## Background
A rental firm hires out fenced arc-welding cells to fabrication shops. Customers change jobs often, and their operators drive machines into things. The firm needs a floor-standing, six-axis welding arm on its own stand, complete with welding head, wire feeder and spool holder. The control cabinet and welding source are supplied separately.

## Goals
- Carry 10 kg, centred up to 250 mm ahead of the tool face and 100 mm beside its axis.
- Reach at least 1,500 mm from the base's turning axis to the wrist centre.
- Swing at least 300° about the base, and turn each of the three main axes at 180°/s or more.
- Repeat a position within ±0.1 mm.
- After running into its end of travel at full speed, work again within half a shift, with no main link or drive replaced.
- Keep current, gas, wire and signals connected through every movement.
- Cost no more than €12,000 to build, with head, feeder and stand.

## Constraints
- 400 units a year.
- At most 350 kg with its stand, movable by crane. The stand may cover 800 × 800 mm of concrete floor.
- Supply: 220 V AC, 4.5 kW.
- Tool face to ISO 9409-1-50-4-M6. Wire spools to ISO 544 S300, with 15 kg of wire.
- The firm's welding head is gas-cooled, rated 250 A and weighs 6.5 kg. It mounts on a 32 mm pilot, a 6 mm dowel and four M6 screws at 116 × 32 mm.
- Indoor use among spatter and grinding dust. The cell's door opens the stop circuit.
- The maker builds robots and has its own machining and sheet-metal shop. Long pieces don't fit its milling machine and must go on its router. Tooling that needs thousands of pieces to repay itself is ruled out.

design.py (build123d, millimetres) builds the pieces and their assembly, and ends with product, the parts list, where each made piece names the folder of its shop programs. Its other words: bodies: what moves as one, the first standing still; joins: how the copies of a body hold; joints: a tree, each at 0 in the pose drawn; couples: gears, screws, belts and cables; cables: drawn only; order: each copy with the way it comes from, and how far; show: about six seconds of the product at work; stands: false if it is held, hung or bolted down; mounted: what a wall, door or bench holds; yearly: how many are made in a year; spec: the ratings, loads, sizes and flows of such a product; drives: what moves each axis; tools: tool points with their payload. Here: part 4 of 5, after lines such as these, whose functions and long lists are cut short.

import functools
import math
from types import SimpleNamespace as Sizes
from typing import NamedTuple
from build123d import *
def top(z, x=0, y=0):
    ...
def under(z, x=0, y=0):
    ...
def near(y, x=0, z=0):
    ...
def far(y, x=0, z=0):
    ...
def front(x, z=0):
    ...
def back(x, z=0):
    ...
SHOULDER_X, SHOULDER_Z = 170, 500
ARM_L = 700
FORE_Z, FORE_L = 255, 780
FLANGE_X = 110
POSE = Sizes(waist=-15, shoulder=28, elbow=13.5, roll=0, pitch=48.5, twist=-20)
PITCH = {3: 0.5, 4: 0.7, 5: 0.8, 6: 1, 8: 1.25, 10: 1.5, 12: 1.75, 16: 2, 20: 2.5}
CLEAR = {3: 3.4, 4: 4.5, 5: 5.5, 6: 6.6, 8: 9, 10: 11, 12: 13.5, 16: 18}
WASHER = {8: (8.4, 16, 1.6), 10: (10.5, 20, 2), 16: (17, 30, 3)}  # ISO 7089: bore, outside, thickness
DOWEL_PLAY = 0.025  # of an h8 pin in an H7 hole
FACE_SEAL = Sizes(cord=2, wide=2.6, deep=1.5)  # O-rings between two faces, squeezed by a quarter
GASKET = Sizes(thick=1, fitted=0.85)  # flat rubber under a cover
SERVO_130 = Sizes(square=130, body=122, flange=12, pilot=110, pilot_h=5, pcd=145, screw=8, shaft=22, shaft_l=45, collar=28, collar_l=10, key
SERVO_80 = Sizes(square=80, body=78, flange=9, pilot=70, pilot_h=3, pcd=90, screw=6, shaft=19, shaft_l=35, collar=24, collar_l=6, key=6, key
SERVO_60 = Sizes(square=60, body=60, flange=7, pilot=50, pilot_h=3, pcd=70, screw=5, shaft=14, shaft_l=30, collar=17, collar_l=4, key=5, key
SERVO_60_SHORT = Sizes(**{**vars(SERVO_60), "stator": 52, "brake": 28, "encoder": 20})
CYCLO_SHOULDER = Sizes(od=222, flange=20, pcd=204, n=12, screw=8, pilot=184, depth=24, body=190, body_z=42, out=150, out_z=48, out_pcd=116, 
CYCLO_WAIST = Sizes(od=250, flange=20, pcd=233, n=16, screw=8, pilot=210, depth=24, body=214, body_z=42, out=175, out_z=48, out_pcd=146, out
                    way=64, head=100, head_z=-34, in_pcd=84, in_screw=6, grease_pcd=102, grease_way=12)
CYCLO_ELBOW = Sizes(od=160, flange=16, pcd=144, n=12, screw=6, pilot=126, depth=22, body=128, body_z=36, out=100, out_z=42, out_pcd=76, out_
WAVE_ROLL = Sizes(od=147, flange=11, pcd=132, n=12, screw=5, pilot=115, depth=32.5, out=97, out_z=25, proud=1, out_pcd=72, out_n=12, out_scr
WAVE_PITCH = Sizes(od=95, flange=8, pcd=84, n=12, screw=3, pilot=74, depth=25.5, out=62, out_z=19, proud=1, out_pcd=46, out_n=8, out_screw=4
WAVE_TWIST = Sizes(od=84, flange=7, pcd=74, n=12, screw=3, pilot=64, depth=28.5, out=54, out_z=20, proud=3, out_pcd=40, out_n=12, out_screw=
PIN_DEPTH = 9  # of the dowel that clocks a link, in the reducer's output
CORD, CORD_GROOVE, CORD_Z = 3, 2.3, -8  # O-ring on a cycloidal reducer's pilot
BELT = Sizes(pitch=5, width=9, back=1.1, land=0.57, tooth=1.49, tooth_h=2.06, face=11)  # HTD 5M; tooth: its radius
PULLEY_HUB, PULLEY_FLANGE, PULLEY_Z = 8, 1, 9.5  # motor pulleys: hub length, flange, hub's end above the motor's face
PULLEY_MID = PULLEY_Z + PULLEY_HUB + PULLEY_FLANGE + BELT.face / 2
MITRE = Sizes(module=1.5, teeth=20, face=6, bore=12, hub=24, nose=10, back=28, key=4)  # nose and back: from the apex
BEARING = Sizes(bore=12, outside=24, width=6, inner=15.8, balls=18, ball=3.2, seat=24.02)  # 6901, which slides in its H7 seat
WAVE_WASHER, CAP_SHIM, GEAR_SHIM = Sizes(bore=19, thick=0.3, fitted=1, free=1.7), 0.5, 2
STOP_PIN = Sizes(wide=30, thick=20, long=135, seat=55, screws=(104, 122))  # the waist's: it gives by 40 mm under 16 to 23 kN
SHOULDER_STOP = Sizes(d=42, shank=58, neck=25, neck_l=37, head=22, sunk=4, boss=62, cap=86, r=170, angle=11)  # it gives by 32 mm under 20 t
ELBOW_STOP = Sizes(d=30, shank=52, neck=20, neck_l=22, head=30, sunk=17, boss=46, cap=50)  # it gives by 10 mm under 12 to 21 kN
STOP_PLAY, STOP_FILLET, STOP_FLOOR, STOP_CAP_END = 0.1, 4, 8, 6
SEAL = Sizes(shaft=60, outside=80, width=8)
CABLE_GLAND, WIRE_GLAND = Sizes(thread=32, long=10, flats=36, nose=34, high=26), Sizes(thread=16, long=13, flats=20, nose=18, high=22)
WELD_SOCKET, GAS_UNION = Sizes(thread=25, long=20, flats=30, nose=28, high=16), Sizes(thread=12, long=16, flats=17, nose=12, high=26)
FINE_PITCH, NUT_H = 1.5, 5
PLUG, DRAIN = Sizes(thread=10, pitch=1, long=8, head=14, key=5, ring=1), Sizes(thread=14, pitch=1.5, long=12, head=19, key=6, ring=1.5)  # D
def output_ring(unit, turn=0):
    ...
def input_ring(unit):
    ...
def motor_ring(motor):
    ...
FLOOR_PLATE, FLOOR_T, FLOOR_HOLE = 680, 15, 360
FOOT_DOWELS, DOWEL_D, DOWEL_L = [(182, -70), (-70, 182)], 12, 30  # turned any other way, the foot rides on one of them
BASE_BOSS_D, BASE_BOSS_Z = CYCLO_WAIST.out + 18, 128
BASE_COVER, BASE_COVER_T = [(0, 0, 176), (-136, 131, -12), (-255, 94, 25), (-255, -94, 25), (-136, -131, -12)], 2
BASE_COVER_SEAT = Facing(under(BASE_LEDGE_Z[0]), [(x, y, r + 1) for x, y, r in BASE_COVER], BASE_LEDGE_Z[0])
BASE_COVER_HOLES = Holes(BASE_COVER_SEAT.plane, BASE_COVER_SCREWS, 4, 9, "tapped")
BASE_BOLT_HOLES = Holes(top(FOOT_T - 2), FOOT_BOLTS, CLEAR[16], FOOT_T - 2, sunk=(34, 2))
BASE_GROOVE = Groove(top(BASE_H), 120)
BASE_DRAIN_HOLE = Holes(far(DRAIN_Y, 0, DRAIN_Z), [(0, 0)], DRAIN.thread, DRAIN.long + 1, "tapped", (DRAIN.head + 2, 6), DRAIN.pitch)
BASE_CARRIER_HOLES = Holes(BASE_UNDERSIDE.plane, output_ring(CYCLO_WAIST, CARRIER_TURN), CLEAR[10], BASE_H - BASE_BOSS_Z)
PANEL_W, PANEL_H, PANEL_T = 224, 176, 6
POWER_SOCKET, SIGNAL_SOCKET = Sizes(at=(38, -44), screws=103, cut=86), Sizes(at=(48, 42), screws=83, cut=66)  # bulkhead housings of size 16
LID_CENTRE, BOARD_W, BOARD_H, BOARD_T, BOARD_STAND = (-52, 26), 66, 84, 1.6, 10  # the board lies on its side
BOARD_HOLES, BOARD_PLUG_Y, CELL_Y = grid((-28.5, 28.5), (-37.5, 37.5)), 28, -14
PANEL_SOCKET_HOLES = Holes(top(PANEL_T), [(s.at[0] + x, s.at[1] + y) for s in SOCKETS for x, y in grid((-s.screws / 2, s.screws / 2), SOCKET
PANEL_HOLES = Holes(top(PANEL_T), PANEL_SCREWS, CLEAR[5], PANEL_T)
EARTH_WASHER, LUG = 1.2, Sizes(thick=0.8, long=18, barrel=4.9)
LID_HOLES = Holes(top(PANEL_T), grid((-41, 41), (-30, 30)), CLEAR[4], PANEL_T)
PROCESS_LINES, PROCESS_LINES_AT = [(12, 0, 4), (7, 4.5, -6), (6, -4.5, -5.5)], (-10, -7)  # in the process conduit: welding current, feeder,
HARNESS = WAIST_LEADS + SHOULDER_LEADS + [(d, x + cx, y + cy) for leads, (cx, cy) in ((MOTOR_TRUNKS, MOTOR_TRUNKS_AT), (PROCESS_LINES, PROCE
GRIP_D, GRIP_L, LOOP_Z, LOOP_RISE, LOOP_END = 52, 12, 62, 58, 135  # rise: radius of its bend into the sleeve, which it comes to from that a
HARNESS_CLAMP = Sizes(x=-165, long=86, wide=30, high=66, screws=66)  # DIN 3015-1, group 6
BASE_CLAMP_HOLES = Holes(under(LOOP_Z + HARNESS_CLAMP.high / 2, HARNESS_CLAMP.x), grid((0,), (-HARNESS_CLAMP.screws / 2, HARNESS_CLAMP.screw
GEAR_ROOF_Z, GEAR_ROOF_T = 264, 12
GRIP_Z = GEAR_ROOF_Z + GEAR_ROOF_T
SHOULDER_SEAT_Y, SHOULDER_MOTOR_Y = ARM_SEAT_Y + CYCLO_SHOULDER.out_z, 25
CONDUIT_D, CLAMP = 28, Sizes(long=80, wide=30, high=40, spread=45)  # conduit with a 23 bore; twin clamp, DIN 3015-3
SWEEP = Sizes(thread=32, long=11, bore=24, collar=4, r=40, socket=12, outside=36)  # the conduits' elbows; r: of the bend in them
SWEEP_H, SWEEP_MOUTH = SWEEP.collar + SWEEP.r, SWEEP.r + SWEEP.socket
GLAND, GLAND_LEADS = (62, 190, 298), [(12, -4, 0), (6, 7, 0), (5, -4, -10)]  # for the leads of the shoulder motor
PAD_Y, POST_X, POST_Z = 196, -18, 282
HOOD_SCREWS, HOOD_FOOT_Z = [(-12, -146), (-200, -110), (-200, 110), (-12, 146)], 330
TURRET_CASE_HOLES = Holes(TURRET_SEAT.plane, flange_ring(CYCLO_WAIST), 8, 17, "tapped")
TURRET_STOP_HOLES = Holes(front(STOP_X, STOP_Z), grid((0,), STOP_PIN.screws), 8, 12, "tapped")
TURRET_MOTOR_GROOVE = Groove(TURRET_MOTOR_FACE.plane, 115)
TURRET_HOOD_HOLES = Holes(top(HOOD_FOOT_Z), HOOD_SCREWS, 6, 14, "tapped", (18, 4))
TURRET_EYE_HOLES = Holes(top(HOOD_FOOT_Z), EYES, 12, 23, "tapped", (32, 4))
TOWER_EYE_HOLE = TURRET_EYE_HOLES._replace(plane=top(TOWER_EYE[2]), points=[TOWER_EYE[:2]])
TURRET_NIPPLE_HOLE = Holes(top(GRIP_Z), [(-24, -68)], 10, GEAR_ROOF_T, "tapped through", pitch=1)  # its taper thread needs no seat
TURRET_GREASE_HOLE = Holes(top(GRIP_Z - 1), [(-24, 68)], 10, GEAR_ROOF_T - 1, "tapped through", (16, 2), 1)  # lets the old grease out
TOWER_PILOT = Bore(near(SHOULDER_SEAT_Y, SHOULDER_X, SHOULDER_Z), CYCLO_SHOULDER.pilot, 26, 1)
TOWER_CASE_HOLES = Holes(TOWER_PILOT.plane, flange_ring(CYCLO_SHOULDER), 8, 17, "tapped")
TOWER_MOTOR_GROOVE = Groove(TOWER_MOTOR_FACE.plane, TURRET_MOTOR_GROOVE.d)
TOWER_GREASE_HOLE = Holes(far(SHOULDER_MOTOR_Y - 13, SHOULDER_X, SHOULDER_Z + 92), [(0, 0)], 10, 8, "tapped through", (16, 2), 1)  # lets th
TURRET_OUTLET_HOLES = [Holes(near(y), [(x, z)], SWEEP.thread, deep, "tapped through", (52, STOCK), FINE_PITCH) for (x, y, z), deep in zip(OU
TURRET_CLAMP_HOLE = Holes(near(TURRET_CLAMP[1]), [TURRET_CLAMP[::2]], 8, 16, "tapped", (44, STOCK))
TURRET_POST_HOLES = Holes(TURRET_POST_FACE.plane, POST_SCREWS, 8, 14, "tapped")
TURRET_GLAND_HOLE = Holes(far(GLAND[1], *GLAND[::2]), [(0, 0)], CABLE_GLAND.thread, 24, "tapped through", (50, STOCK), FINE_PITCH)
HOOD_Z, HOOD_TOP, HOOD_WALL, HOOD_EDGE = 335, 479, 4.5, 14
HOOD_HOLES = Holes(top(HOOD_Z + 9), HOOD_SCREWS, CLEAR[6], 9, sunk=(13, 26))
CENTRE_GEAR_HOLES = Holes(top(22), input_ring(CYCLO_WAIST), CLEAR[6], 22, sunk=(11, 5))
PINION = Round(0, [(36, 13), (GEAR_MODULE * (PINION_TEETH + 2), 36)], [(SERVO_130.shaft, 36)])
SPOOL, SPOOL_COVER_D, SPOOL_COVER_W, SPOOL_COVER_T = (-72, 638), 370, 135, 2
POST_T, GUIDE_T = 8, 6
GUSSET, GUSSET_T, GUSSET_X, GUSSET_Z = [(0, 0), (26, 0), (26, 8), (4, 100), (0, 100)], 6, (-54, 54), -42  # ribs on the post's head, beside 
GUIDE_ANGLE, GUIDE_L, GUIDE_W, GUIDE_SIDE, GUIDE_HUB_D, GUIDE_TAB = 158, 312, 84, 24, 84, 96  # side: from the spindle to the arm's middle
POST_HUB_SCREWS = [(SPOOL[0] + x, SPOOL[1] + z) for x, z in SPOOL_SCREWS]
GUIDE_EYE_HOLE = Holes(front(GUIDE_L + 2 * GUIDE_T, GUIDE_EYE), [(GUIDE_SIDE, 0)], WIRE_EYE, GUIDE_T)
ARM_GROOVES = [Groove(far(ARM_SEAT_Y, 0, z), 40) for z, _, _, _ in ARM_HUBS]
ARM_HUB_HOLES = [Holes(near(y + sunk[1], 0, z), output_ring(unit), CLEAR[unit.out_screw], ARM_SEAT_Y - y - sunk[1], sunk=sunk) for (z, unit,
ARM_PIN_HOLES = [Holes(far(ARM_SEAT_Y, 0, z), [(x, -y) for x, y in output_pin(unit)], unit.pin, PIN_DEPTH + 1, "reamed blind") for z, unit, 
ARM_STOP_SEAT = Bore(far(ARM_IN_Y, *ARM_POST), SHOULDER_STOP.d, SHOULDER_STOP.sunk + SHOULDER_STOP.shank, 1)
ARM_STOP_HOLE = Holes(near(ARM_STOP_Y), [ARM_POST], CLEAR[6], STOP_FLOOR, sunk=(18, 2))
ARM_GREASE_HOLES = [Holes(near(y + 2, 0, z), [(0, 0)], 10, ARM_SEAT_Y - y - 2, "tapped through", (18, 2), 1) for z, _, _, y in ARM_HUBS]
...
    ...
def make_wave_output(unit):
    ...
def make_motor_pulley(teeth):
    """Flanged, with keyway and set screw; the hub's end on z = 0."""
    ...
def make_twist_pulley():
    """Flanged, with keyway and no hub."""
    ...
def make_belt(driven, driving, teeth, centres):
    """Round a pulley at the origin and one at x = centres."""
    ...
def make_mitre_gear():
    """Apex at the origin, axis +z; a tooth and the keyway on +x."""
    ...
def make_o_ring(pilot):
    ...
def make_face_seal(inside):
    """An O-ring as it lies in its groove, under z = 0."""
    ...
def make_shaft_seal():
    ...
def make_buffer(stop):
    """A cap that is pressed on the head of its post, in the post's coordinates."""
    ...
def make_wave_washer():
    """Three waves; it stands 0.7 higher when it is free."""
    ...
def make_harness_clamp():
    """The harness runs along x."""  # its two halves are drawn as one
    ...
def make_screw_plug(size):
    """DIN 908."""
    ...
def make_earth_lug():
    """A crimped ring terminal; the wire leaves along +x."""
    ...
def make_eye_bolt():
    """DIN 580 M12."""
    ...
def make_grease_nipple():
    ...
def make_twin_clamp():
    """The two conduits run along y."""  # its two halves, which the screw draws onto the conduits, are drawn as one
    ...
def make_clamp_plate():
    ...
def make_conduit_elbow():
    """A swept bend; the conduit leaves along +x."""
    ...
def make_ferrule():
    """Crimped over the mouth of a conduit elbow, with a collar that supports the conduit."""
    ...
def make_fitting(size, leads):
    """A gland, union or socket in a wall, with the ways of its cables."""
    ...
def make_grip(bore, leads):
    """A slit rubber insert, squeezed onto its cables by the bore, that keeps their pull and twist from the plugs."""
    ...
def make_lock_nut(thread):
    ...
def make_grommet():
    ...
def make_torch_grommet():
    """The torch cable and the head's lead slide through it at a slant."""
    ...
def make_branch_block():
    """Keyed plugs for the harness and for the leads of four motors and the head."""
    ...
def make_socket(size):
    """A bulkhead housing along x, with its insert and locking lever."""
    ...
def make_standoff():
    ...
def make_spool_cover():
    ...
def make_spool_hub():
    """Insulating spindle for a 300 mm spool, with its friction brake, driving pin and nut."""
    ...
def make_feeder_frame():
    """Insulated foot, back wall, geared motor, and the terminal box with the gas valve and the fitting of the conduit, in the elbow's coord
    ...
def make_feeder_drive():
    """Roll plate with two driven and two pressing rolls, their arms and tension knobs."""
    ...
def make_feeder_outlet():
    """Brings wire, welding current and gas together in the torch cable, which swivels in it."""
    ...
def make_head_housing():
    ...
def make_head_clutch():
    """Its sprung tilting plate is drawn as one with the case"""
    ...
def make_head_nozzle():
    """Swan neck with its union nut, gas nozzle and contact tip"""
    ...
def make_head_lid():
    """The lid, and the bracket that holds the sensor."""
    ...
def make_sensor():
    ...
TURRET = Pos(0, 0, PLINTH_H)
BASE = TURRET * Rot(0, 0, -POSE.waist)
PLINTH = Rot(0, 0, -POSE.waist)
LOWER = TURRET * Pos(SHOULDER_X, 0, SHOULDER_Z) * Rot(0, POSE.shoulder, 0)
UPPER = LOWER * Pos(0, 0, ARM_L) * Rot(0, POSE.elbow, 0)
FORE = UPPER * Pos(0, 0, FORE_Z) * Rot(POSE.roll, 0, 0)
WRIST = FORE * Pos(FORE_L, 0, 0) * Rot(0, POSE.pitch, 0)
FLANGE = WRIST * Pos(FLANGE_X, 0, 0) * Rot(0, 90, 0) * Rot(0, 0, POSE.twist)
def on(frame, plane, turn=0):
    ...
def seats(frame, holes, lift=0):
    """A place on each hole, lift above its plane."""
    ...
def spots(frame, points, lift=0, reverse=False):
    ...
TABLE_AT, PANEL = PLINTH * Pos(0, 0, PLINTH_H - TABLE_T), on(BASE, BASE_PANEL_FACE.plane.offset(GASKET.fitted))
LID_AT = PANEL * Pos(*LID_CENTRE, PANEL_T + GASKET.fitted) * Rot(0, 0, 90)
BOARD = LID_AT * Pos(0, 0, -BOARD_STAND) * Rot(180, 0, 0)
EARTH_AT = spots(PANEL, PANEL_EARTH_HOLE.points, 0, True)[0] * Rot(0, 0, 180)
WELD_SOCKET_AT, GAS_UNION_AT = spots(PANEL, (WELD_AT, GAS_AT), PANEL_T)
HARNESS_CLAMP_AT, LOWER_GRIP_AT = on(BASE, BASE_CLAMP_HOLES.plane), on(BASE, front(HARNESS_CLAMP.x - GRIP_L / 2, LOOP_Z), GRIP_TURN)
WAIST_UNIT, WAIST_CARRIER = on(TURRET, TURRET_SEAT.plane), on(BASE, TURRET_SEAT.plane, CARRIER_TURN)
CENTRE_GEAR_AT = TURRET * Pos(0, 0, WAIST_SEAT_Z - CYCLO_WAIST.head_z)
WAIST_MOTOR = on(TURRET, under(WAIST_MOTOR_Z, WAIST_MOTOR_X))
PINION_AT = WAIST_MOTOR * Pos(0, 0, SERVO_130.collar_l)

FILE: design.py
SHOULDER_UNIT, SHOULDER_CARRIER = on(TURRET, TOWER_PILOT.plane), on(LOWER, near(SHOULDER_SEAT_Y))
SHOULDER_MOTOR = on(TURRET, near(SHOULDER_MOTOR_Y, SHOULDER_X, SHOULDER_Z), -90)
ELBOW_UNIT, ELBOW_CARRIER = on(UPPER, ELBOW_PILOT.plane), on(LOWER, near(ELBOW_SEAT_Y, 0, ARM_L))
ELBOW_MOTOR = on(UPPER, near(ELBOW_MOTOR_Y), 90)
JUNCTION_AT = on(UPPER, far(ELBOW_FAR_Y - 2))
ROLL_UNIT, ROLL_OUTPUT = on(UPPER, GEARBOX_FRONT.plane), on(FORE, front(GEARBOX_X[1]))
ROLL_PULLEY_AT = on(UPPER, back(GEARBOX_X[1] + WAVE_ROLL.head_z, FORE_Z))
ROLL_PLATE_AT = on(UPPER, GEARBOX_BACK.plane)
ROLL_MOTOR = on(UPPER, front(GEARBOX_X[0] - ROLL_PLATE_T, FORE_Z + ROLL_MOTOR_UP))
FORE_HUB_AT = on(FORE, front(ROLL_FACE_X))
PITCH_UNIT, PITCH_OUTPUT = on(FORE, FORE_WRIST_SEAT.plane), on(WRIST, far(PITCH_SEAT_Y))
PITCH_PULLEY_AT = on(FORE, near(PITCH_SEAT_Y + WAVE_PITCH.head_z, FORE_L))
PITCH_PLATE, TWIST_PLATE = (on(FORE, seat.plane) for seat in FORE_MOTOR_SEATS)
PITCH_MOTOR, TWIST_MOTOR = PITCH_PLATE, TWIST_PLATE * Rot(0, 0, 180)
CROSS_TURN = -POSE.pitch % (360 / WRIST_TEETH)  # its pulley meets the teeth of the belt
CROSS = on(WRIST, far(0), CROSS_TURN)
TWIST_PULLEY_AT = CROSS * Pos(0, 0, TWIST_PULLEY_Y) * Rot(180, 0, 0)
TWIST_UNIT, TWIST_INPUT = on(WRIST, front(TWIST_SEAT_X)), on(WRIST, front(0), 180 / MITRE.teeth - CROSS_TURN)
TWIST_OUTPUT = FLANGE * Pos(0, 0, TWIST_SEAT_X - FLANGE_X) * Rot(0, 0, TWIST_TURN)
CAP_AT, HEAD_AT = on(WRIST, far(WRIST_FAR_Y)), FLANGE * Pos(0, 0, ADAPTER_H)
BEARINGS = [CROSS * Pos(0, 0, y) for y in (NEAR_BEARING_Y, MITRE.back + GEAR_SHIM)]
POST_AT, SPOOL_AT = on(TURRET, near(PAD_Y + POST_T)), on(TURRET, far(PAD_Y + POST_T + GUIDE_T, *SPOOL))
GUSSETS = [on(TURRET * Pos(0, PAD_Y, 0), back(SPOOL[0] + x + GUSSET_T / 2, SPOOL[1] + GUSSET_Z)) for x in GUSSET_X]
GUIDE_ARM_AT = on(TURRET, far(PAD_Y + POST_T, *SPOOL), -GUIDE_ANGLE)
BRACKET_AT, OUTLET_AT = UPPER * Pos(0, 0, FEEDER_PAD_Z), on(UPPER * Pos(0, WIRE_Y, 0), front(FEEDER_X[1], WIRE_Z))
WIRE_GLAND_AT, DRAIN_AT = seats(GUIDE_ARM_AT, GUIDE_EYE_HOLE)[0], on(BASE, BASE_DRAIN_HOLE.plane)
CLAMPS = [seats(TURRET, TURRET_CLAMP_HOLE)[0] * Rot(0, 0, 90)] + seats(LOWER, ARM_CLAMP_HOLES) + seats(UPPER, GEARBOX_CLAMP_HOLE)
CLAMP_SCREWS = [place * Pos(0, 0, CLAMP.high + 3) for place in CLAMPS]
SHOULDER_STOP_AT, STOPS = on(LOWER, ARM_STOP_SEAT.plane.offset(-ARM_STOP_SEAT.depth)), [on(UPPER, seat.plane.offset(-seat.depth)) for seat in ELBOW_STOP_SEATS]
NIPPLES = seats(TURRET, TURRET_NIPPLE_HOLE) + [seats(LOWER, holes)[0] for holes in ARM_GREASE_HOLES]
PLUGS = seats(TURRET, TURRET_GREASE_HOLE) + seats(TURRET, TOWER_GREASE_HOLE) + seats(UPPER, ELBOW_GREASE_HOLE)
CONDUIT_ELBOWS = [seats(TURRET, holes)[0] for holes in TURRET_OUTLET_HOLES] + [on(UPPER, far(ELBOW_FAR_Y - 2 + JUNCTION_T, *JUNCTION_INLET), -90)]
BELT_MOTORS = [ROLL_MOTOR, PITCH_MOTOR, TWIST_MOTOR]
BELT_TEETH = [round(2 * (FORE_L - x) / BELT.pitch) + WRIST_TEETH for x, _ in vars(WRIST_MOTORS).values()]
KEY_AT = [on(CROSS, seat.plane) for seat in key_seats(CROSS_KEYS)] + [on(TWIST_INPUT, key_seats(CROSS_KEYS)[1].plane)]
SET_SCREWS = [on(motor, front(SERVO_60.shaft / 2 - key_seat(SERVO_60.key) + SERVO_60.key + 4, PULLEY_Z + PULLEY_HUB / 2)) for motor in BELT_MOTORS]
SET_SCREWS += [on(shaft, front(MITRE.bore / 2 - key_seat(MITRE.key) + MITRE.key + 4, MITRE.back - 7)) for shaft in (CROSS, TWIST_INPUT)]


def motor_screws(place, motor):
    return spots(place, motor_ring(motor), -motor.flange, True)


# name: thread, length, body, places. All are of class 12.9 and set in thread locker; the earth screw goes in dry.
SCREWS = {
    "Foot bolt": (16, 45, "base", seats(BASE, BASE_BOLT_HOLES, WASHER[16][2])),
    "Waist carrier screw": (10, 40, "base", seats(BASE, BASE_CARRIER_HOLES)),
    "Base cover screw": (4, 10, "base", seats(BASE, BASE_COVER_HOLES, GASKET.fitted + BASE_COVER_T)),
    "Connector plate screw": (5, 14, "base", seats(PANEL, PANEL_HOLES)),
    "Socket screw": (4, 10, "base", seats(PANEL, PANEL_SOCKET_HOLES, 5)),
    "Board screw": (3, 6, "base", spots(BOARD, BOARD_HOLES, BOARD_T)),
    "Earth screw": (5, 8, "base", [EARTH_AT * Pos(0, 0, EARTH_WASHER + LUG.thick)]),
    "Lid screw": (4, 12, "base", seats(LID_AT, LID_HOLES)),
    "Harness clamp screw": (6, 80, "base", seats(BASE, BASE_CLAMP_HOLES, HARNESS_CLAMP.high)),
    "Stop pin screw": (8, 40, "turret", seats(TURRET, TURRET_STOP_HOLES, STOP_PIN.wide)),
    "Shoulder stop screw": (6, 20, "lower arm", seats(LOWER, ARM_STOP_HOLE)),
    "Elbow stop screw": (6, 20, "elbow", seats(UPPER, ELBOW_STOP_HOLES)),
    "Waist case screw": (8, 35, "turret", seats(TURRET, TURRET_CASE_HOLES, CYCLO_WAIST.flange)),
    "Centre gear screw": (6, 30, "waist input", seats(CENTRE_GEAR_AT, CENTRE_GEAR_HOLES)),
    "Pinion screw": (6, 16, "waist rotor", [PINION_AT * Pos(0, 0, PINION.outside[-1][1] + 3)]),
    "Waist motor screw": (8, 22, "turret", motor_screws(WAIST_MOTOR, SERVO_130)),
    "Shoulder case screw": (8, 35, "turret", seats(TURRET, TOWER_CASE_HOLES, CYCLO_SHOULDER.flange)),
    "Shoulder motor screw": (8, 22, "turret", motor_screws(SHOULDER_MOTOR, SERVO_130)),
    "Shoulder gear screw": (6, 45, "shoulder rotor", [SHOULDER_MOTOR * Pos(0, 0, SERVO_130.shaft_l + 34)]),
    "Hood screw": (6, 25, "turret", seats(TURRET, HOOD_HOLES)),
    "Turret clamp screw": (8, 55, "turret", CLAMP_SCREWS[:1]),
    "Spool post screw": (8, 20, "turret", seats(TURRET, TURRET_POST_HOLES, POST_T)),
    "Spool hub screw": (8, 25, "turret", spots(POST_AT, POST_HUB_SCREWS, POST_T)),
    "Shoulder hub screw": (10, 35, "lower arm", seats(LOWER, ARM_HUB_HOLES[0], WASHER[10][2])),
    "Elbow hub screw": (8, 30, "lower arm", seats(LOWER, ARM_HUB_HOLES[1], WASHER[8][2])),
    "Arm clamp screw": (8, 55, "lower arm", CLAMP_SCREWS[1:3]),
    "Elbow clamp screw": (8, 55, "elbow", CLAMP_SCREWS[3:]),
    "Elbow case screw": (6, 30, "elbow", seats(UPPER, ELBOW_CASE_HOLES, CYCLO_ELBOW.flange)),
    "Elbow motor screw": (6, 20, "elbow", motor_screws(ELBOW_MOTOR, SERVO_80)),
    "Elbow gear screw": (5, 45, "elbow rotor", [ELBOW_MOTOR * Pos(0, 0, SERVO_80.shaft_l + 34)]),
    "Branch block screw": (4, 25, "elbow", seats(UPPER, ELBOW_BRANCH_HOLES)),
    "Junction screw": (4, 10, "elbow", seats(UPPER, ELBOW_JUNCTION_HOLES, JUNCTION_T)),
    "Roll case screw": (5, 20, "elbow", seats(UPPER, GEARBOX_CASE_HOLES, WAVE_ROLL.flange)),
    "Roll pulley screw": (4, 25, "roll input", seats(ROLL_PULLEY_AT, ROLL_PULLEY_HOLES)),
    "Roll plate screw": (5, 20, "elbow", seats(UPPER, GEARBOX_PLATE_HOLES, ROLL_PLATE_T)),
    "Belt cover screw": (5, 12, "elbow", seats(UPPER, GEARBOX_COVER_HOLES, BELT_COVER.thick)),
    "Roll motor screw": (5, 14, "elbow", motor_screws(ROLL_MOTOR, SERVO_60)),
    "Bracket screw": (6, 14, "elbow", seats(UPPER, ELBOW_FEEDER_HOLES, BRACKET_T)),
    "Feeder screw": (6, 16, "elbow", spots(BRACKET_AT, FEEDER_SCREWS, 0, True)),
    "Feeder drive screw": (6, 20, "elbow", spots(on(UPPER, near(6)), FEEDER_DRIVE_SCREWS)),
    "Forearm hub screw": (5, 16, "forearm", seats(FORE_HUB_AT, FORE_HUB_HOLES)),
    "Root screw": (8, 30, "forearm", spots(on(FORE, front(ROOT_X[1])), FORE_HUB_THREADS.points)),
    "Pitch case screw": (3, 16, "forearm", seats(FORE, FORE_WRIST_HOLES, WAVE_PITCH.flange)),
    "Pitch pulley screw": (3, 14, "pitch input", seats(PITCH_PULLEY_AT, PITCH_PULLEY_HOLES)),
    "Pitch motor screw": (5, 12, "forearm", motor_screws(PITCH_MOTOR, SERVO_60)),
    "Twist motor screw": (5, 12, "forearm", motor_screws(TWIST_MOTOR, SERVO_60)),
    "Pitch plate screw": (5, 14, "forearm", seats(FORE, FORE_MOTOR_HOLES[0], MOTOR_PLATE_T)),
    "Twist plate screw": (5, 14, "forearm", seats(FORE, FORE_MOTOR_HOLES[1], MOTOR_PLATE_T)),
    "Cover screw": (4, 25, "forearm", seats(FORE, COVER_HOLES)),
    "Wrist body screw": (4, 20, "wrist", spots(on(WRIST, far(WRIST_FLOOR_Y)), output_ring(WAVE_PITCH))),
    "Wrist cap screw": (4, 14, "wrist", seats(CAP_AT, WRIST_CAP_SCREW_HOLES)),
    "Twist pulley screw": (4, 10, "cross shaft", [TWIST_PULLEY_AT * Pos(0, 0, PULLEY_W + 1.5)]),
    "Twist case screw": (3, 14, "wrist", seats(WRIST, WRIST_NOSE_HOLES, WAVE_TWIST.flange)),
    "Bevel shaft screw": (3, 10, "twist input", spots(TWIST_INPUT, input_ring(WAVE_TWIST), TWIST_INPUT_X - 5, True)),
    "Tool flange screw": (3, 14, "flange", seats(FLANGE, TOOL_FLANGE_HOLES)),
    "Adapter screw": (6, 25, "flange", seats(FLANGE, ADAPTER_HOLES)),
    "Head screw": (6, 20, "flange", spots(FLANGE, ADAPTER_HEAD_HOLES.points, ADAPTER.outside[0][1], True)),
}


def screws(name):
    d, length, _, places = SCREWS[name]
    return [place * make_screw(d, length) for place in places]


def copies(piece, places):
    return [place * piece for place in places]


BIG_MOTORS, WRIST_MOTOR_PLACES = [WAIST_MOTOR, SHOULDER_MOTOR], BELT_MOTORS[1:]

if __name__ == "__main__":
    assembly = Compound(children=[
        PLINTH * make_floor_plate(),  # Floor plate-1
        PLINTH * Pos(0, 0, FLOOR_T) * make_column(),  # Column-1
        TABLE_AT * make_table(),  # Table-1
        *copies(make_ring(0, DOWEL_D - DOWEL_PLAY, DOWEL_L), spots(BASE, FOOT_DOWELS, -DOWEL_L / 2)),  # Foot dowel
        BASE * make_base(),  # Base-1
        *copies(make_ring(*WASHER[16]), seats(BASE, BASE_BOLT_HOLES)),  # Foot washer
        BASE * Pos(0, 0, BASE_BOSS_Z) * make_waist_sleeve(),  # Waist sleeve-1
        HARNESS_CLAMP_AT * make_harness_clamp(),  # Harness clamp-1
        *copies(make_grip(GRIP_D, HARNESS), [LOWER_GRIP_AT, TURRET * Pos(0, 0, GRIP_Z)]),  # Harness grip

        on(BASE, BASE_GROOVE.plane) * make_face_seal(BASE_GROOVE.d),  # Base O-ring-1
        DRAIN_AT * make_ring(DRAIN.thread + 0.2, DRAIN.thread + 4, DRAIN.ring),  # Drain ring-1
        DRAIN_AT * Pos(0, 0, DRAIN.ring) * make_screw_plug(DRAIN),  # Drain plug-1
        on(BASE, BASE_COVER_SEAT.plane) * make_base_gasket(),  # Base gasket-1
        on(BASE, BASE_COVER_SEAT.plane.offset(GASKET.fitted)) * make_base_cover(),  # Base cover-1
        PANEL * Pos(0, 0, -GASKET.fitted) * make_plate_gasket(),  # Plate gasket-1
        LID_AT * Pos(0, 0, -GASKET.fitted) * make_lid_gasket(),  # Lid gasket-1
        PANEL * make_connector_plate(),  # Connector plate-1
        PANEL * Pos(*POWER_SOCKET.at, PANEL_T) * make_socket(POWER_SOCKET),  # Power socket-1
        PANEL * Pos(*SIGNAL_SOCKET.at, PANEL_T) * make_socket(SIGNAL_SOCKET),  # Signal socket-1
        WELD_SOCKET_AT * make_fitting(WELD_SOCKET, [(PROCESS_LINES[0][0], 0, 0)]),  # Weld socket-1
        WELD_SOCKET_AT * Pos(0, 0, -PANEL_T - NUT_H) * make_lock_nut(WELD_SOCKET.thread),  # Weld socket nut-1
        GAS_UNION_AT * make_fitting(GAS_UNION, [(PROCESS_LINES[2][0], 0, 0)]),  # Gas union-1
        GAS_UNION_AT * Pos(0, 0, -PANEL_T - NUT_H) * make_lock_nut(GAS_UNION.thread),  # Gas union nut-1
        EARTH_AT * make_ring(5.3, 10, EARTH_WASHER),  # Earth washer-1
        EARTH_AT * Pos(0, 0, EARTH_WASHER) * make_earth_lug(),  # Earth lug-1
        LID_AT * make_battery_lid(),  # Battery lid-1
        *copies(make_standoff(), spots(LID_AT, BOARD_HOLES, 0, True)),  # Standoff
        BOARD * make_battery_board(),  # Battery board-1
        on(TURRET, TURRET_STOP_HOLES.plane) * make_stop_pin(),  # Stop pin-1
        SHOULDER_STOP_AT * make_shoulder_stop(),  # Shoulder stop-1
        SHOULDER_STOP_AT * make_buffer(SHOULDER_STOP),  # Shoulder buffer-1
        *copies(make_elbow_stop(), STOPS),  # Elbow stop
        *copies(make_buffer(ELBOW_STOP), STOPS),  # Buffer
        *copies(make_grease_nipple(), NIPPLES),  # Grease nipple
        *copies(make_ring(PLUG.thread + 0.2, PLUG.thread + 4, PLUG.ring), PLUGS),  # Plug ring
        *copies(make_screw_plug(PLUG), [place * Pos(0, 0, PLUG.ring) for place in PLUGS]),  # Screw plug
        TURRET * make_turret(),  # Turret-1
        WAIST_UNIT * make_cycloidal_case(CYCLO_WAIST),  # Waist reducer case-1
        WAIST_CARRIER * make_cycloidal_carrier(CYCLO_WAIST),  # Waist reducer carrier-1
        WAIST_UNIT * make_hollow_input(CYCLO_WAIST, CYCLO_WAIST.bore - 0.2, 30),  # Waist reducer input-1
        WAIST_UNIT * Pos(0, 0, CORD_Z) * make_o_ring(CYCLO_WAIST.pilot),  # Waist O-ring-1
        SHOULDER_UNIT * Pos(0, 0, CORD_Z) * make_o_ring(CYCLO_SHOULDER.pilot),  # Large O-ring-1
        TURRET * Pos(0, 0, GEAR_ROOF_Z) * make_shaft_seal(),  # Sleeve seal-1
        CENTRE_GEAR_AT * make_centre_gear(),  # Centre gear-1
        PINION_AT * make_pinion(),  # Pinion-1
        PINION_AT * Pos(0, 0, PINION.outside[-1][1]) * make_ring(CLEAR[6], 30, 3),  # Pinion washer-1
        *[on(TURRET, groove.plane) * make_face_seal(groove.d) for groove in (TURRET_MOTOR_GROOVE, TOWER_MOTOR_GROOVE)],  # Large face O-ring
        *copies(make_motor_stator(SERVO_130), BIG_MOTORS),  # Main motor stator
        *copies(make_motor_rotor(SERVO_130), BIG_MOTORS),  # Main motor rotor
        *copies(make_motor_brake(SERVO_130), BIG_MOTORS),  # Main motor brake
        *copies(make_motor_encoder(SERVO_130), BIG_MOTORS),  # Main motor encoder
        TURRET * make_hood(),  # Hood-1
        *copies(make_ring(CLEAR[6], 12, HOOD_Z - HOOD_FOOT_Z), seats(TURRET, TURRET_HOOD_HOLES)),  # Hood spacer
        *copies(make_eye_bolt(), seats(TURRET, TURRET_EYE_HOLES) + seats(TURRET, TOWER_EYE_HOLE)),  # Eye bolt
        *copies(make_twin_clamp(), CLAMPS),  # Conduit clamp
        *copies(make_clamp_plate(), [place * Pos(0, 0, CLAMP.high) for place in CLAMPS]),  # Clamp plate
        *copies(make_conduit_elbow(), CONDUIT_ELBOWS),  # Conduit elbow
        on(CONDUIT_ELBOWS[1], front(SWEEP_MOUTH, SWEEP_H)) * make_ferrule(),  # Conduit ferrule-1
        on(TURRET, TURRET_GLAND_HOLE.plane) * make_fitting(CABLE_GLAND, GLAND_LEADS),  # Cable gland-1
        POST_AT * make_spool_post(),  # Spool post-1
        *copies(make_post_gusset(), GUSSETS),  # Post gusset
        GUIDE_ARM_AT * make_guide_arm(),  # Guide arm-1
        WIRE_GLAND_AT * make_fitting(WIRE_GLAND, [(WIRE_CONDUIT_D, 0, 0)]),  # Wire gland-1
        WIRE_GLAND_AT * Pos(0, 0, -GUIDE_T - NUT_H) * make_lock_nut(WIRE_GLAND.thread),  # Wire gland nut-1
        SPOOL_AT * make_spool_cover(),  # Spool cover-1
        SPOOL_AT * Pos(0, 0, SPOOL_COVER_T) * make_spool_hub(),  # Spool hub-1
        SHOULDER_UNIT * make_cycloidal_case(CYCLO_SHOULDER),  # Shoulder reducer case-1
        SHOULDER_CARRIER * make_cycloidal_carrier(CYCLO_SHOULDER),  # Shoulder reducer carrier-1
        SHOULDER_MOTOR * make_input_gear(CYCLO_SHOULDER, SERVO_130),  # Shoulder reducer input-1
        LOWER * make_lower_arm(),  # Lower arm-1
        *[on(LOWER, groove.plane) * make_face_seal(groove.d) for groove in ARM_GROOVES],  # Hub O-ring
        *copies(make_ring(0, CYCLO_SHOULDER.pin - DOWEL_PLAY, 2 * PIN_DEPTH), [seats(LOWER, hole, -PIN_DEPTH)[0] for hole in ARM_PIN_HOLES] + seats(FORE, FORE_PIN_HOLE, -PIN_DEPTH)),  # Hub dowel
        *copies(make_ring(*WASHER[10]), seats(LOWER, ARM_HUB_HOLES[0])),  # Shoulder hub washer
        *copies(make_ring(*WASHER[8]), seats(LOWER, ARM_HUB_HOLES[1])),  # Elbow hub washer
        UPPER * make_elbow(),  # Elbow housing-1
        on(UPPER, ELBOW_MOTOR_GROOVE.plane) * make_face_seal(ELBOW_MOTOR_GROOVE.d),  # Small face O-ring-1
        ELBOW_UNIT * make_cycloidal_case(CYCLO_ELBOW),  # Elbow reducer case-1
        ELBOW_CARRIER * make_cycloidal_carrier(CYCLO_ELBOW),  # Elbow reducer carrier-1
        ELBOW_MOTOR * make_input_gear(CYCLO_ELBOW, SERVO_80),  # Elbow reducer input-1
        ELBOW_UNIT * Pos(0, 0, CORD_Z) * make_o_ring(CYCLO_ELBOW.pilot),  # Small O-ring-1
        ELBOW_MOTOR * make_motor_stator(SERVO_80),  # Elbow motor stator-1
        ELBOW_MOTOR * make_motor_rotor(SERVO_80),  # Elbow motor rotor-1
        ELBOW_MOTOR * make_motor_brake(SERVO_80),  # Elbow motor brake-1
        ELBOW_MOTOR * make_motor_encoder(SERVO_80),  # Elbow motor encoder-1
        on(UPPER, far(JUNCTION_FLOOR, *BRANCH)) * make_branch_block(),  # Branch block-1
        JUNCTION_AT * make_junction_cover(),  # Junction cover-1
        CONDUIT_ELBOWS[2] * Pos(0, 0, -JUNCTION_T - NUT_H) * make_lock_nut(SWEEP.thread),  # Conduit nut-1
        on(UPPER, far(ELBOW_FAR_Y - 2, *JUNCTION_OUTLET)) * make_grommet(),  # Grommet-1
        ROLL_UNIT * make_wave_housing(WAVE_ROLL),  # Roll reducer housing-1
        ROLL_OUTPUT * make_wave_output(WAVE_ROLL),  # Roll reducer output-1
        ROLL_UNIT * make_hollow_input(WAVE_ROLL, WAVE_ROLL.shaft, WAVE_ROLL.out_z + 1),  # Roll reducer input-1
        ROLL_PULLEY_AT * make_roll_pulley(),  # Roll pulley-1
        ROLL_PLATE_AT * make_roll_motor_plate(),  # Roll motor plate-1
        ROLL_PLATE_AT * make_belt_cover(),  # Belt cover-1
        ROLL_MOTOR * make_motor_stator(SERVO_60),  # Roll motor stator-1
        ROLL_MOTOR * make_motor_rotor(SERVO_60),  # Roll motor rotor-1
        ROLL_MOTOR * make_motor_brake(SERVO_60),  # Roll motor brake-1
        ROLL_MOTOR * make_motor_encoder(SERVO_60),  # Roll motor encoder-1
        ROLL_MOTOR * Pos(0, 0, PULLEY_Z) * make_motor_pulley(ROLL_TEETH[1]),  # Roll motor pulley-1
        ROLL_MOTOR * Pos(0, -ROLL_MOTOR_UP, PULLEY_MID) * Rot(0, 0, 90) * make_belt(*ROLL_TEETH, ROLL_BELT, ROLL_MOTOR_UP),  # Roll belt-1
        BRACKET_AT * make_feeder_bracket(),  # Feeder bracket-1
        UPPER * make_feeder_frame(),  # Feeder frame-1
        UPPER * make_feeder_drive(),  # Feeder drive-1
        OUTLET_AT * make_feeder_outlet(),  # Feeder outlet-1
        FORE_HUB_AT * make_forearm_hub(),  # Forearm hub-1
        on(FORE, back(ROOT_X[0] + 3)) * make_roll_sleeve(),  # Roll sleeve-1
        FORE * make_forearm(),  # Forearm-1
        on(FORE, front(ROOT_GRIP_X)) * make_grip(ROOT_GRIP_D, [*ROLL_LEADS, (TORCH_D + 3, 0, TORCH_Z)]),  # Root grip-1
        FORE * make_torch_grommet(),  # Torch grommet-1
        FORE * make_forearm_cover(),  # Forearm cover-1
        *copies(make_wrist_motor_plate(), [PITCH_PLATE, TWIST_PLATE]),  # Wrist motor plate
        *copies(make_motor_stator(SERVO_60_SHORT), WRIST_MOTOR_PLACES),  # Wrist motor stator
        *copies(make_motor_rotor(SERVO_60_SHORT), WRIST_MOTOR_PLACES),  # Wrist motor rotor
        *copies(make_motor_brake(SERVO_60_SHORT), WRIST_MOTOR_PLACES),  # Wrist motor brake
        *copies(make_motor_encoder(SERVO_60_SHORT), WRIST_MOTOR_PLACES),  # Wrist motor encoder
        *copies(make_motor_pulley(WRIST_TEETH), [motor * Pos(0, 0, PULLEY_Z) for motor in WRIST_MOTOR_PLACES]),  # Wrist motor pulley
        *copies(make_set_screw(), SET_SCREWS),  # Set screw
        PITCH_PLATE * Pos(0, 0, PULLEY_MID) * make_belt(WRIST_TEETH, WRIST_TEETH, BELT_TEETH[0], FORE_L - WRIST_MOTORS.pitch[0]),  # Pitch belt-1
        TWIST_PLATE * Pos(0, 0, PULLEY_MID) * make_belt(WRIST_TEETH, WRIST_TEETH, BELT_TEETH[1], FORE_L - WRIST_MOTORS.twist[0]),  # Twist belt-1
        PITCH_UNIT * make_wave_housing(WAVE_PITCH),  # Pitch reducer housing-1
        PITCH_OUTPUT * make_wave_output(WAVE_PITCH),  # Pitch reducer output-1
        PITCH_UNIT * make_hollow_input(WAVE_PITCH, WAVE_PITCH.shaft, WAVE_PITCH.out_z + 1),  # Pitch reducer input-1
        PITCH_PULLEY_AT * make_pitch_pulley(),  # Pitch pulley-1
        PITCH_PULLEY_AT * make_pulley_flange(),  # Pulley flange-1
        WRIST * make_wrist_body(),  # Wrist body-1
        CAP_AT * make_wrist_cap(),  # Wrist cap-1
        *copies(make_inner_ring(), BEARINGS),  # Bearing inner ring
        *copies(make_outer_ring(), BEARINGS),  # Bearing outer ring
        CROSS * make_cross_shaft(),  # Cross shaft-1
        BEARINGS[0] * Pos(0, 0, -WAVE_WASHER.fitted) * make_wave_washer(),  # Wave washer-1
        BEARINGS[1] * Pos(0, 0, BEARING.width) * make_ring(20, BEARING.outside - 0.2, CAP_SHIM),  # Cap shim-1
        CROSS * Pos(0, 0, TWIST_PULLEY_Y) * make_shaft_spacer(),  # Shaft spacer-1
        *copies(make_ring(BEARING.bore + 0.1, 15, GEAR_SHIM), [shaft * Pos(0, 0, MITRE.back) for shaft in (CROSS, TWIST_INPUT)]),  # Shim ring
        *copies(make_mitre_gear(), [CROSS, TWIST_INPUT]),  # Mitre gear
        KEY_AT[0] * make_key(*CROSS_KEYS[0][1:3]),  # Pulley key-1
        *copies(make_key(*CROSS_KEYS[1][1:3]), KEY_AT[1:]),  # Gear key
        TWIST_PULLEY_AT * make_twist_pulley(),  # Twist pulley-1
        TWIST_PULLEY_AT * Pos(0, 0, PULLEY_W) * make_ring(4.3, 15, 1.5),  # Pulley washer-1
        TWIST_INPUT * make_bevel_shaft(),  # Bevel shaft-1
        TWIST_UNIT * make_wave_housing(WAVE_TWIST),  # Twist reducer housing-1
        TWIST_OUTPUT * make_wave_output(WAVE_TWIST),  # Twist reducer output-1
        TWIST_INPUT * Pos(0, 0, TWIST_SEAT_X) * make_hollow_input(WAVE_TWIST, WAVE_TWIST.shaft, WAVE_TWIST.out_z + 1),  # Twist reducer input-1
        FLANGE * make_tool_flange(),  # Tool flange-1
        seats(FLANGE, TOOL_PIN_HOLE, -TOOL_PIN_HOLE.depth - TOOL_DOWEL_L / 2)[0] * make_ring(0, WAVE_TWIST.pin - DOWEL_PLAY, TOOL_DOWEL_L),  # Flange pin-1
        *copies(make_ring(0, TOOL_DOWEL_D - DOWEL_PLAY, TOOL_DOWEL_L), [face * Pos(*TOOL_DOWEL[0], -TOOL_DOWEL_L / 2) for face in (FLANGE, HEAD_AT)]),  # Tool dowel
        FLANGE * make_head_adapter(),  # Head adapter-1
        HEAD_AT * make_head_lid(),  # Head lid-1
        HEAD_AT * make_head_housing(),  # Head housing-1
        HEAD_AT * make_sensor(),  # Head sensor-1
        HEAD_AT * Pos(0, 0, HEAD_L) * make_head_clutch(),  # Head clutch-1
        HEAD_AT * Pos(0, 0, HEAD_L + CLUTCH_H) * Rot(0, 0, NECK.toward) * make_head_nozzle(),  # Head nozzle-1
        *screws("Foot bolt"),  # Foot bolt
        *screws("Waist carrier screw"),  # Waist carrier screw
        *screws("Base cover screw"),  # Base cover screw
        *screws("Connector plate screw"),  # Connector plate screw
        *screws("Socket screw"),  # Socket screw
        *screws("Board screw"),  # Board screw
        *screws("Earth screw"),  # Earth screw
        *screws("Lid screw"),  # Lid screw
        *screws("Harness clamp screw"),  # Harness clamp screw
        *screws("Stop pin screw"),  # Stop pin screw
        *screws("Shoulder stop screw"),  # Shoulder stop screw
        *screws("Elbow stop screw"),  # Elbow stop screw
        *screws("Waist case screw"),  # Waist case screw
        *screws("Centre gear screw"),  # Centre gear screw
        *screws("Pinion screw"),  # Pinion screw
        *screws("Waist motor screw"),  # Waist motor screw
        *screws("Shoulder case screw"),  # Shoulder case screw
        *screws("Shoulder motor screw"),  # Shoulder motor screw
        *screws("Shoulder gear screw"),  # Shoulder gear screw
        *screws("Hood screw"),  # Hood screw
        *screws("Turret clamp screw"),  # Turret clamp screw
        *screws("Spool post screw"),  # Spool post screw
        *screws("Spool hub screw"),  # Spool hub screw
        *screws("Shoulder hub screw"),  # Shoulder hub screw
        *screws("Elbow hub screw"),  # Elbow hub screw
        *screws("Arm clamp screw"),  # Arm clamp screw
        *screws("Elbow clamp screw"),  # Elbow clamp screw
        *screws("Elbow case screw"),  # Elbow case screw
        *screws("Elbow motor screw"),  # Elbow motor screw
        *screws("Elbow gear screw"),  # Elbow gear screw
        *screws("Branch block screw"),  # Branch block screw
        *screws("Junction screw"),  # Junction screw
        *screws("Roll case screw"),  # Roll case screw
        *screws("Roll pulley screw"),  # Roll pulley screw
        *screws("Roll plate screw"),  # Roll plate screw
        *screws("Belt cover screw"),  # Belt cover screw
        *screws("Roll motor screw"),  # Roll motor screw
        *screws("Bracket screw"),  # Bracket screw
        *screws("Feeder screw"),  # Feeder screw
        *screws("Feeder drive screw"),  # Feeder drive screw
        *screws("Forearm hub screw"),  # Forearm hub screw
        *screws("Root screw"),  # Root screw
        *screws("Pitch case screw"),  # Pitch case screw
        *screws("Pitch pulley screw"),  # Pitch pulley screw
        *screws("Pitch motor screw"),  # Pitch motor screw
        *screws("Twist motor screw"),  # Twist motor screw
        *screws("Pitch plate screw"),  # Pitch plate screw
        *screws("Twist plate screw"),  # Twist plate screw
        *screws("Cover screw"),  # Cover screw
        *screws("Wrist body screw"),  # Wrist body screw
        *screws("Wrist cap screw"),  # Wrist cap screw
        *screws("Twist pulley screw"),  # Twist pulley screw
        *screws("Twist case screw"),  # Twist case screw
        *screws("Bevel shaft screw"),  # Bevel shaft screw
        *screws("Tool flange screw"),  # Tool flange screw
        *screws("Adapter screw"),  # Adapter screw
        *screws("Head screw"),  # Head screw
    ])


# ================================================================ the product
def at(frame, x=0, y=0, z=0):
    return [round(v, 3) for v in (frame * Pos(x, y, z)).position]


def way(frame, x=0, y=0, z=1):
    return [round(v, 6) for v in ((frame * Pos(x, y, z)).position - frame.position).normalized()]


def one(*names):
    return [f"{name}-1" for name in names]


def numbered(name, *numbers):
    return [f"{name}-{k}" for k in numbers]


def every_screw(name):
    return numbered(name, *range(1, len(SCREWS[name][3]) + 1))


def hub_washers(joint):
    return [copy.replace("screw", "washer") for copy in every_screw(f"{joint} hub screw")]


def motor_parts(name, copy=1, parts=("stator", "rotor", "brake", "encoder")):
    return [f"{name} motor {part}-{copy}" for part in parts]


def motor_case(name, copy=1):
    return motor_parts(name, copy, ("stator", "brake", "encoder"))


def tapped(plane, points, d, depth, male=False, pitch=None):
    return [{"male": male, "d": d, "pitch": pitch or PITCH[d], "from": at(plane.location, x, y), "to": at(plane.location, x, y, -depth)} for x, y in points]


def made(name, material, finish):
    return {name: {"folder": name.lower().replace(" ", "_"), "material": material, "finish": finish}}


def bought(name, what, grams, finish="steel", material="steel", **more):
    return {name: {"bought": what, "grams": grams, "finish": finish, "material": material, **more}}


def fitting(name, what, size, grams, finish, material):
    return bought(name, what, grams, finish, material, threads=tapped(top(0), [(0, 0)], size.thread, size.long, True, FINE_PITCH))


def lock_nut(name, size, grams, finish, material):
    return bought(name, f"lock nut M{size.thread}x{FINE_PITCH}", grams, finish, material, threads=tapped(top(NUT_H), [(0, 0)], size.thread, NUT_H, False, FINE_PITCH))


def servo(name, motor, rating, grams, finish="black paint"):
    what = f"AC servo motor {motor.square} mm, 220 V {rating}, 24 V brake, absolute encoder"
    return {**bought(f"{name} motor stator", what, grams[0], finish), **bought(f"{name} motor rotor", what, grams[1], threads=tapped(top(motor.shaft_l), [(0, 0)], motor.end, 2.5 * motor.end)),
            **bought(f"{name} motor brake", what, grams[2], "black paint"), **bought(f"{name} motor encoder", what, grams[3], "black plastic", "PBT-GF30")}


def reducer(name, unit, what, parts, grams):
    output = tapped(top(unit.out_z), output_ring(unit), unit.out_screw, 2 * unit.out_screw + 1)
    hollow = {"threads": tapped(under(unit.head_z), input_ring(unit), unit.in_screw, -unit.head_z - unit.depth - 0.4)} if hasattr(unit, "way") else {}
    return {**bought(f"{name} reducer {parts[0]}", what, grams[0], "blackened steel"), **bought(f"{name} reducer {parts[1]}", what, grams[1], "blackened steel", threads=output), **bought(f"{name} reducer input", what, grams[2], **hollow)}


ORANGE, GREY, CREAM, BLACK = "#f2601c paint", "#5f6e72 paint", "#e4e0cc paint", "black paint"
CYCLOIDAL, STRAIN_WAVE = ("case", "carrier"), ("housing", "output")
HEAD_UNIT = "MIG/MAG welding head, 250 A, gas-cooled, insulated from its lid, with cable swivel, break-away mount, swan neck and laser seam sensor, 24 V"
PIECES = {
    **made("Floor plate", "mild steel S235", GREY), **made("Column", "mild steel S235", GREY), **made("Table", "mild steel S235", GREY),
    **made("Base", "cast iron", ORANGE), **made("Turret", "ductile iron", ORANGE), **made("Lower arm", "aluminium A356", ORANGE),
    **made("Hood", "aluminium A356", ORANGE), **made("Elbow housing", "aluminium A356", ORANGE), **made("Forearm", "aluminium A356", ORANGE), **made("Forearm cover", "aluminium A356", ORANGE),
    **made("Connector plate", "mild steel S235", ORANGE), **made("Battery lid", "mild steel S235", ORANGE), **made("Junction cover", "steel DC01", ORANGE), **made("Feeder bracket", "mild steel S235", BLACK),
    **made("Spool post", "structural steel S355", CREAM), **made("Post gusset", "mild steel S235", CREAM), **made("Guide arm", "mild steel S235", CREAM), **made("Battery board", "FR4", "green plastic"),
    **made("Waist sleeve", "steel C45", "steel"), **made("Centre gear", "case-hardening steel 16MnCr5", "steel"), **made("Pinion", "case-hardening steel 16MnCr5", "steel"),
    **made("Stop pin", "structural steel S355", "blackened steel"), **made("Shoulder stop", "structural steel S355", "blackened steel"), **made("Elbow stop", "structural steel S355", "blackened steel"),
    **made("Base cover", "steel DC01", ORANGE), **made("Base gasket", "rubber NBR", "black rubber"), **made("Plate gasket", "rubber NBR", "black rubber"), **made("Lid gasket", "rubber NBR", "black rubber"),
    **made("Roll motor plate", "aluminium 6061-T6", ORANGE), **made("Belt cover", "steel DC01", ORANGE), **made("Wrist motor plate", "aluminium 6061-T6", "aluminium"),
    **made("Roll pulley", "aluminium 6061-T6", "aluminium"), **made("Pitch pulley", "aluminium 6061-T6", "aluminium"), **made("Pulley flange", "steel DC01", "zinc steel"),
    **made("Forearm hub", "aluminium 6061-T6", ORANGE), **made("Roll sleeve", "acetal (POM)", "black plastic"),
    **made("Wrist body", "aluminium 6061-T6", BLACK), **made("Wrist cap", "aluminium 6061-T6", BLACK), **made("Head adapter", "aluminium 6061-T6", BLACK),
    **made("Cross shaft", "steel C45", "steel"), **made("Shaft spacer", "mild steel S235", "steel"), **made("Bevel shaft", "steel C45", "steel"), **made("Tool flange", "steel C45", "blackened steel"),
    **servo("Main", SERVO_130, "2 kW, 9.55 N m, 3500 rpm at most", (5200, 2000, 1400, 300)), **servo("Elbow", SERVO_80, "1 kW, 3.2 N m, 3500 rpm", (2100, 750, 600, 150)),
    **servo("Roll", SERVO_60, "400 W, 1.27 N m, 5000 rpm", (950, 330, 330, 90), "aluminium"), **servo("Wrist", SERVO_60_SHORT, "200 W, 0.64 N m, 6000 rpm at most", (600, 220, 290, 90)),
    **reducer("Waist", CYCLO_WAIST, "cycloidal reducer, hollow, 36.75 to 1, 980 N m, tilting moment 2450 N m (4900 momentary), bore 64", CYCLOIDAL, (8400, 10000, 1100)),
    **reducer("Shoulder", CYCLO_SHOULDER, "cycloidal reducer, 105 to 1, 784 N m", CYCLOIDAL, (6000, 6750, 350)),
    **reducer("Elbow", CYCLO_ELBOW, "cycloidal reducer, 105 to 1, 412 N m", CYCLOIDAL, (3100, 2950, 250)),
    **reducer("Roll", WAVE_ROLL, "strain wave reducer, hollow unit 32, 50 to 1, 76 N m, bore 36", STRAIN_WAVE, (3060, 900, 400)),
    **reducer("Pitch", WAVE_PITCH, "strain wave reducer, hollow unit 20, high torque, 100 to 1, 52 N m, bore 21", STRAIN_WAVE, (938, 276, 120)),
    **reducer("Twist", WAVE_TWIST, "strain wave reducer, hollow unit 17, 50 to 1, 16 N m, bore 19", STRAIN_WAVE, (680, 200, 120)),
    **{name: {"bought": f"toothed belt HTD {BELT.pitch * teeth}-5M-{BELT.width}", "grams": round(0.17 * teeth), "finish": "black rubber", "material": "rubber", "flexible": True} for name, teeth in zip(("Roll belt", "Pitch belt", "Twist belt"), (ROLL_BELT, *BELT_TEETH))},

    **{name: {"bought": f"toothed pulley HTD 5M, {teeth} teeth, bore {SERVO_60.shaft}", "grams": grams, "finish": "aluminium", "material": "aluminium", "threads": tapped(front(13, PULLEY_HUB / 2), [(0, 0)], 4, 4)} for name, teeth, grams in (("Roll motor pulley", ROLL_TEETH[1], 85), ("Wrist motor pulley", WRIST_TEETH, 55))},
    **bought("Twist pulley", f"toothed pulley HTD 5M, {WRIST_TEETH} teeth, flanged, bore {TWIST_PULLEY_BORE}", 140),
    **bought("Mitre gear", f"mitre gear, module {MITRE.module}, {MITRE.teeth} teeth, hardened, bore {MITRE.bore}", 50, threads=tapped(front(MITRE.hub / 2, MITRE.back - 7), [(0, 0)], 4, 4.2)),
    **bought("Bearing inner ring", "ball bearing 6901-2RS", 4), **bought("Bearing outer ring", "ball bearing 6901-2RS", 7),
    **bought("Set screw", "set screw ISO 4026 M4x4", 0.3, "blackened steel", threads=tapped(top(0), [(0, 0)], 4, 4, True)),
    **bought("Pulley key", "parallel key DIN 6885 A 3x3x10", 0.7), **bought("Gear key", "parallel key DIN 6885 A 4x4x10", 1.2),
    **bought("Shim ring", f"support ring 12 x 15 x {GEAR_SHIM}", 1), **bought("Cap shim", f"shim ring 20 x 23.8 x {CAP_SHIM}", 0.5),  # their thicknesses are chosen at fitting
    **bought("Wave washer", f"wave spring washer for a 24 bore, {WAVE_WASHER.free} high when free, 40 N", 0.3, material="spring steel", flexible=True),
    **bought("Pulley washer", "shaft end washer 4.3 x 15 x 1.5", 2), **bought("Pinion washer", "shaft end washer 6.6 x 30 x 3", 16),
    **bought("Foot dowel", f"dowel pin ISO 2338 {DOWEL_D} h8 x {DOWEL_L}", 27), **bought("Hub dowel", "dowel pin ISO 2338 8 h8 x 18", 7), "Foot washer": {"bought": "ISO7089 M16"},
    **bought("Tool dowel", "dowel pin ISO 2338 6 h8 x 16", 3.5), **bought("Flange pin", "dowel pin ISO 2338 3 h8 x 16", 0.9),
    **bought("Shoulder hub washer", "hardened washer 10.5 x 20 x 2, 300 HV", 3.6, "blackened steel"), **bought("Elbow hub washer", "hardened washer 8.4 x 16 x 1.6, 300 HV", 1.8, "blackened steel"),
    **bought("Hood spacer", "spacer 6.6 x 12 x 5", 3),
    **bought("Waist O-ring", "O-ring 205 x 3", 6, "black rubber", "rubber NBR"), **bought("Large O-ring", "O-ring 179 x 3", 5, "black rubber", "rubber NBR"), **bought("Small O-ring", "O-ring 121 x 3", 3.5, "black rubber", "rubber NBR"),
    **{name: {"bought": f"O-ring {groove.d} x {FACE_SEAL.cord}", "grams": round(0.012 * groove.d, 1), "finish": "black rubber", "material": "rubber NBR"}
       for name, groove in (("Base O-ring", BASE_GROOVE), ("Large face O-ring", TURRET_MOTOR_GROOVE), ("Small face O-ring", ELBOW_MOTOR_GROOVE), ("Hub O-ring", ARM_GROOVES[0]))},
    **bought("Screw plug", "screw plug DIN 908 M10x1", 7.3, "zinc steel", threads=tapped(top(0), [(0, 0)], 10, 8, True, 1)), **bought("Plug ring", "sealing ring DIN 7603 10 x 14 x 1", 0.6, "copper", "copper"),
    **bought("Drain plug", "screw plug DIN 908 M14x1.5", 19, "zinc steel", threads=tapped(top(0), [(0, 0)], DRAIN.thread, DRAIN.long, True, DRAIN.pitch)), **bought("Drain ring", "sealing ring DIN 7603 14 x 18 x 1.5", 1.3, "copper", "copper"),
    **bought("Sleeve seal", f"radial shaft seal {SEAL.shaft} x {SEAL.outside} x {SEAL.width}", 25, "black rubber", "rubber NBR"),
    **{name: {"bought": f"polyurethane cap {stop.cap} x {stop.head + STOP_CAP_END}, bore {stop.d}, 90 Shore A", "grams": grams, "finish": "#f2601c plastic", "material": "TPU"}
       for name, stop, grams in (("Buffer", ELBOW_STOP, 58), ("Shoulder buffer", SHOULDER_STOP, 160))},
    **bought("Grease nipple", "grease nipple DIN 71412 A M10x1", 6, "zinc steel", threads=tapped(top(0), [(0, 0)], 10, 5.5, True, 1)),
    **bought("Eye bolt", "eye bolt DIN 580 M12", 180, "zinc steel", threads=tapped(top(0), [(0, 0)], 12, 20.5, True)),
    **bought("Conduit clamp", f"twin clamp DIN 3015-3, {CONDUIT_D} mm", 50, "black plastic", "PP"), **bought("Clamp plate", "cover plate for twin clamp DIN 3015-3", 24, "zinc steel"),
    **fitting("Conduit elbow", f"swept conduit elbow M{SWEEP.thread}x{FINE_PITCH}, 90 degrees", SWEEP, 45, "black plastic", "PA6"), **lock_nut("Conduit nut", SWEEP, 4, "black plastic", "PA6"),
    **bought("Conduit ferrule", f"conduit ferrule {CONDUIT_D} mm", 36, "chrome", "brass"),
    **bought("Harness grip", f"cable grip insert {GRIP_D} mm, slit, for {len(HARNESS)} cables", 26, "black rubber", "rubber NBR"),
    **bought("Harness clamp", f"pipe clamp DIN 3015-1, {GRIP_D} mm", 270, "aluminium", "aluminium"),
    **bought("Root grip", f"cable grip insert {ROOT_GRIP_D} mm, slit, for {len(ROLL_LEADS) + 1} cables", 14, "black rubber", "rubber NBR"),
    **bought("Torch grommet", "oval grommet for a 70 x 30 slot, slit, for 2 cables", 20, "black rubber", "rubber NBR"),
    **fitting("Cable gland", f"cable gland M{CABLE_GLAND.thread}x{FINE_PITCH} for {len(GLAND_LEADS)} cables", CABLE_GLAND, 32, "black plastic", "PA6"),
    **fitting("Wire gland", f"insulating gland M{WIRE_GLAND.thread}x{FINE_PITCH} for the wire's conduit", WIRE_GLAND, 7, "black plastic", "PA6"), **lock_nut("Wire gland nut", WIRE_GLAND, 1, "black plastic", "PA6"),
    **bought("Grommet", f"grommet for a 32 hole, slit, for {len(OUTLET_LEADS)} cables", 8, "black rubber", "rubber"),
    **bought("Power socket", "bulkhead connector 16B, 40 poles and earth, 500 V 16 A, keyed", 260, "grey paint", "aluminium"), **bought("Signal socket", "bulkhead connector 10B, 42 poles, 50 V, keyed", 190, "grey paint", "aluminium"),
    **fitting("Weld socket", "insulated panel socket for welding cable of 35 to 50 mm2, 300 A, IEC 60974-12", WELD_SOCKET, 70, "black plastic", "PA6-GF30"), **lock_nut("Weld socket nut", WELD_SOCKET, 3, "black plastic", "PA6"),
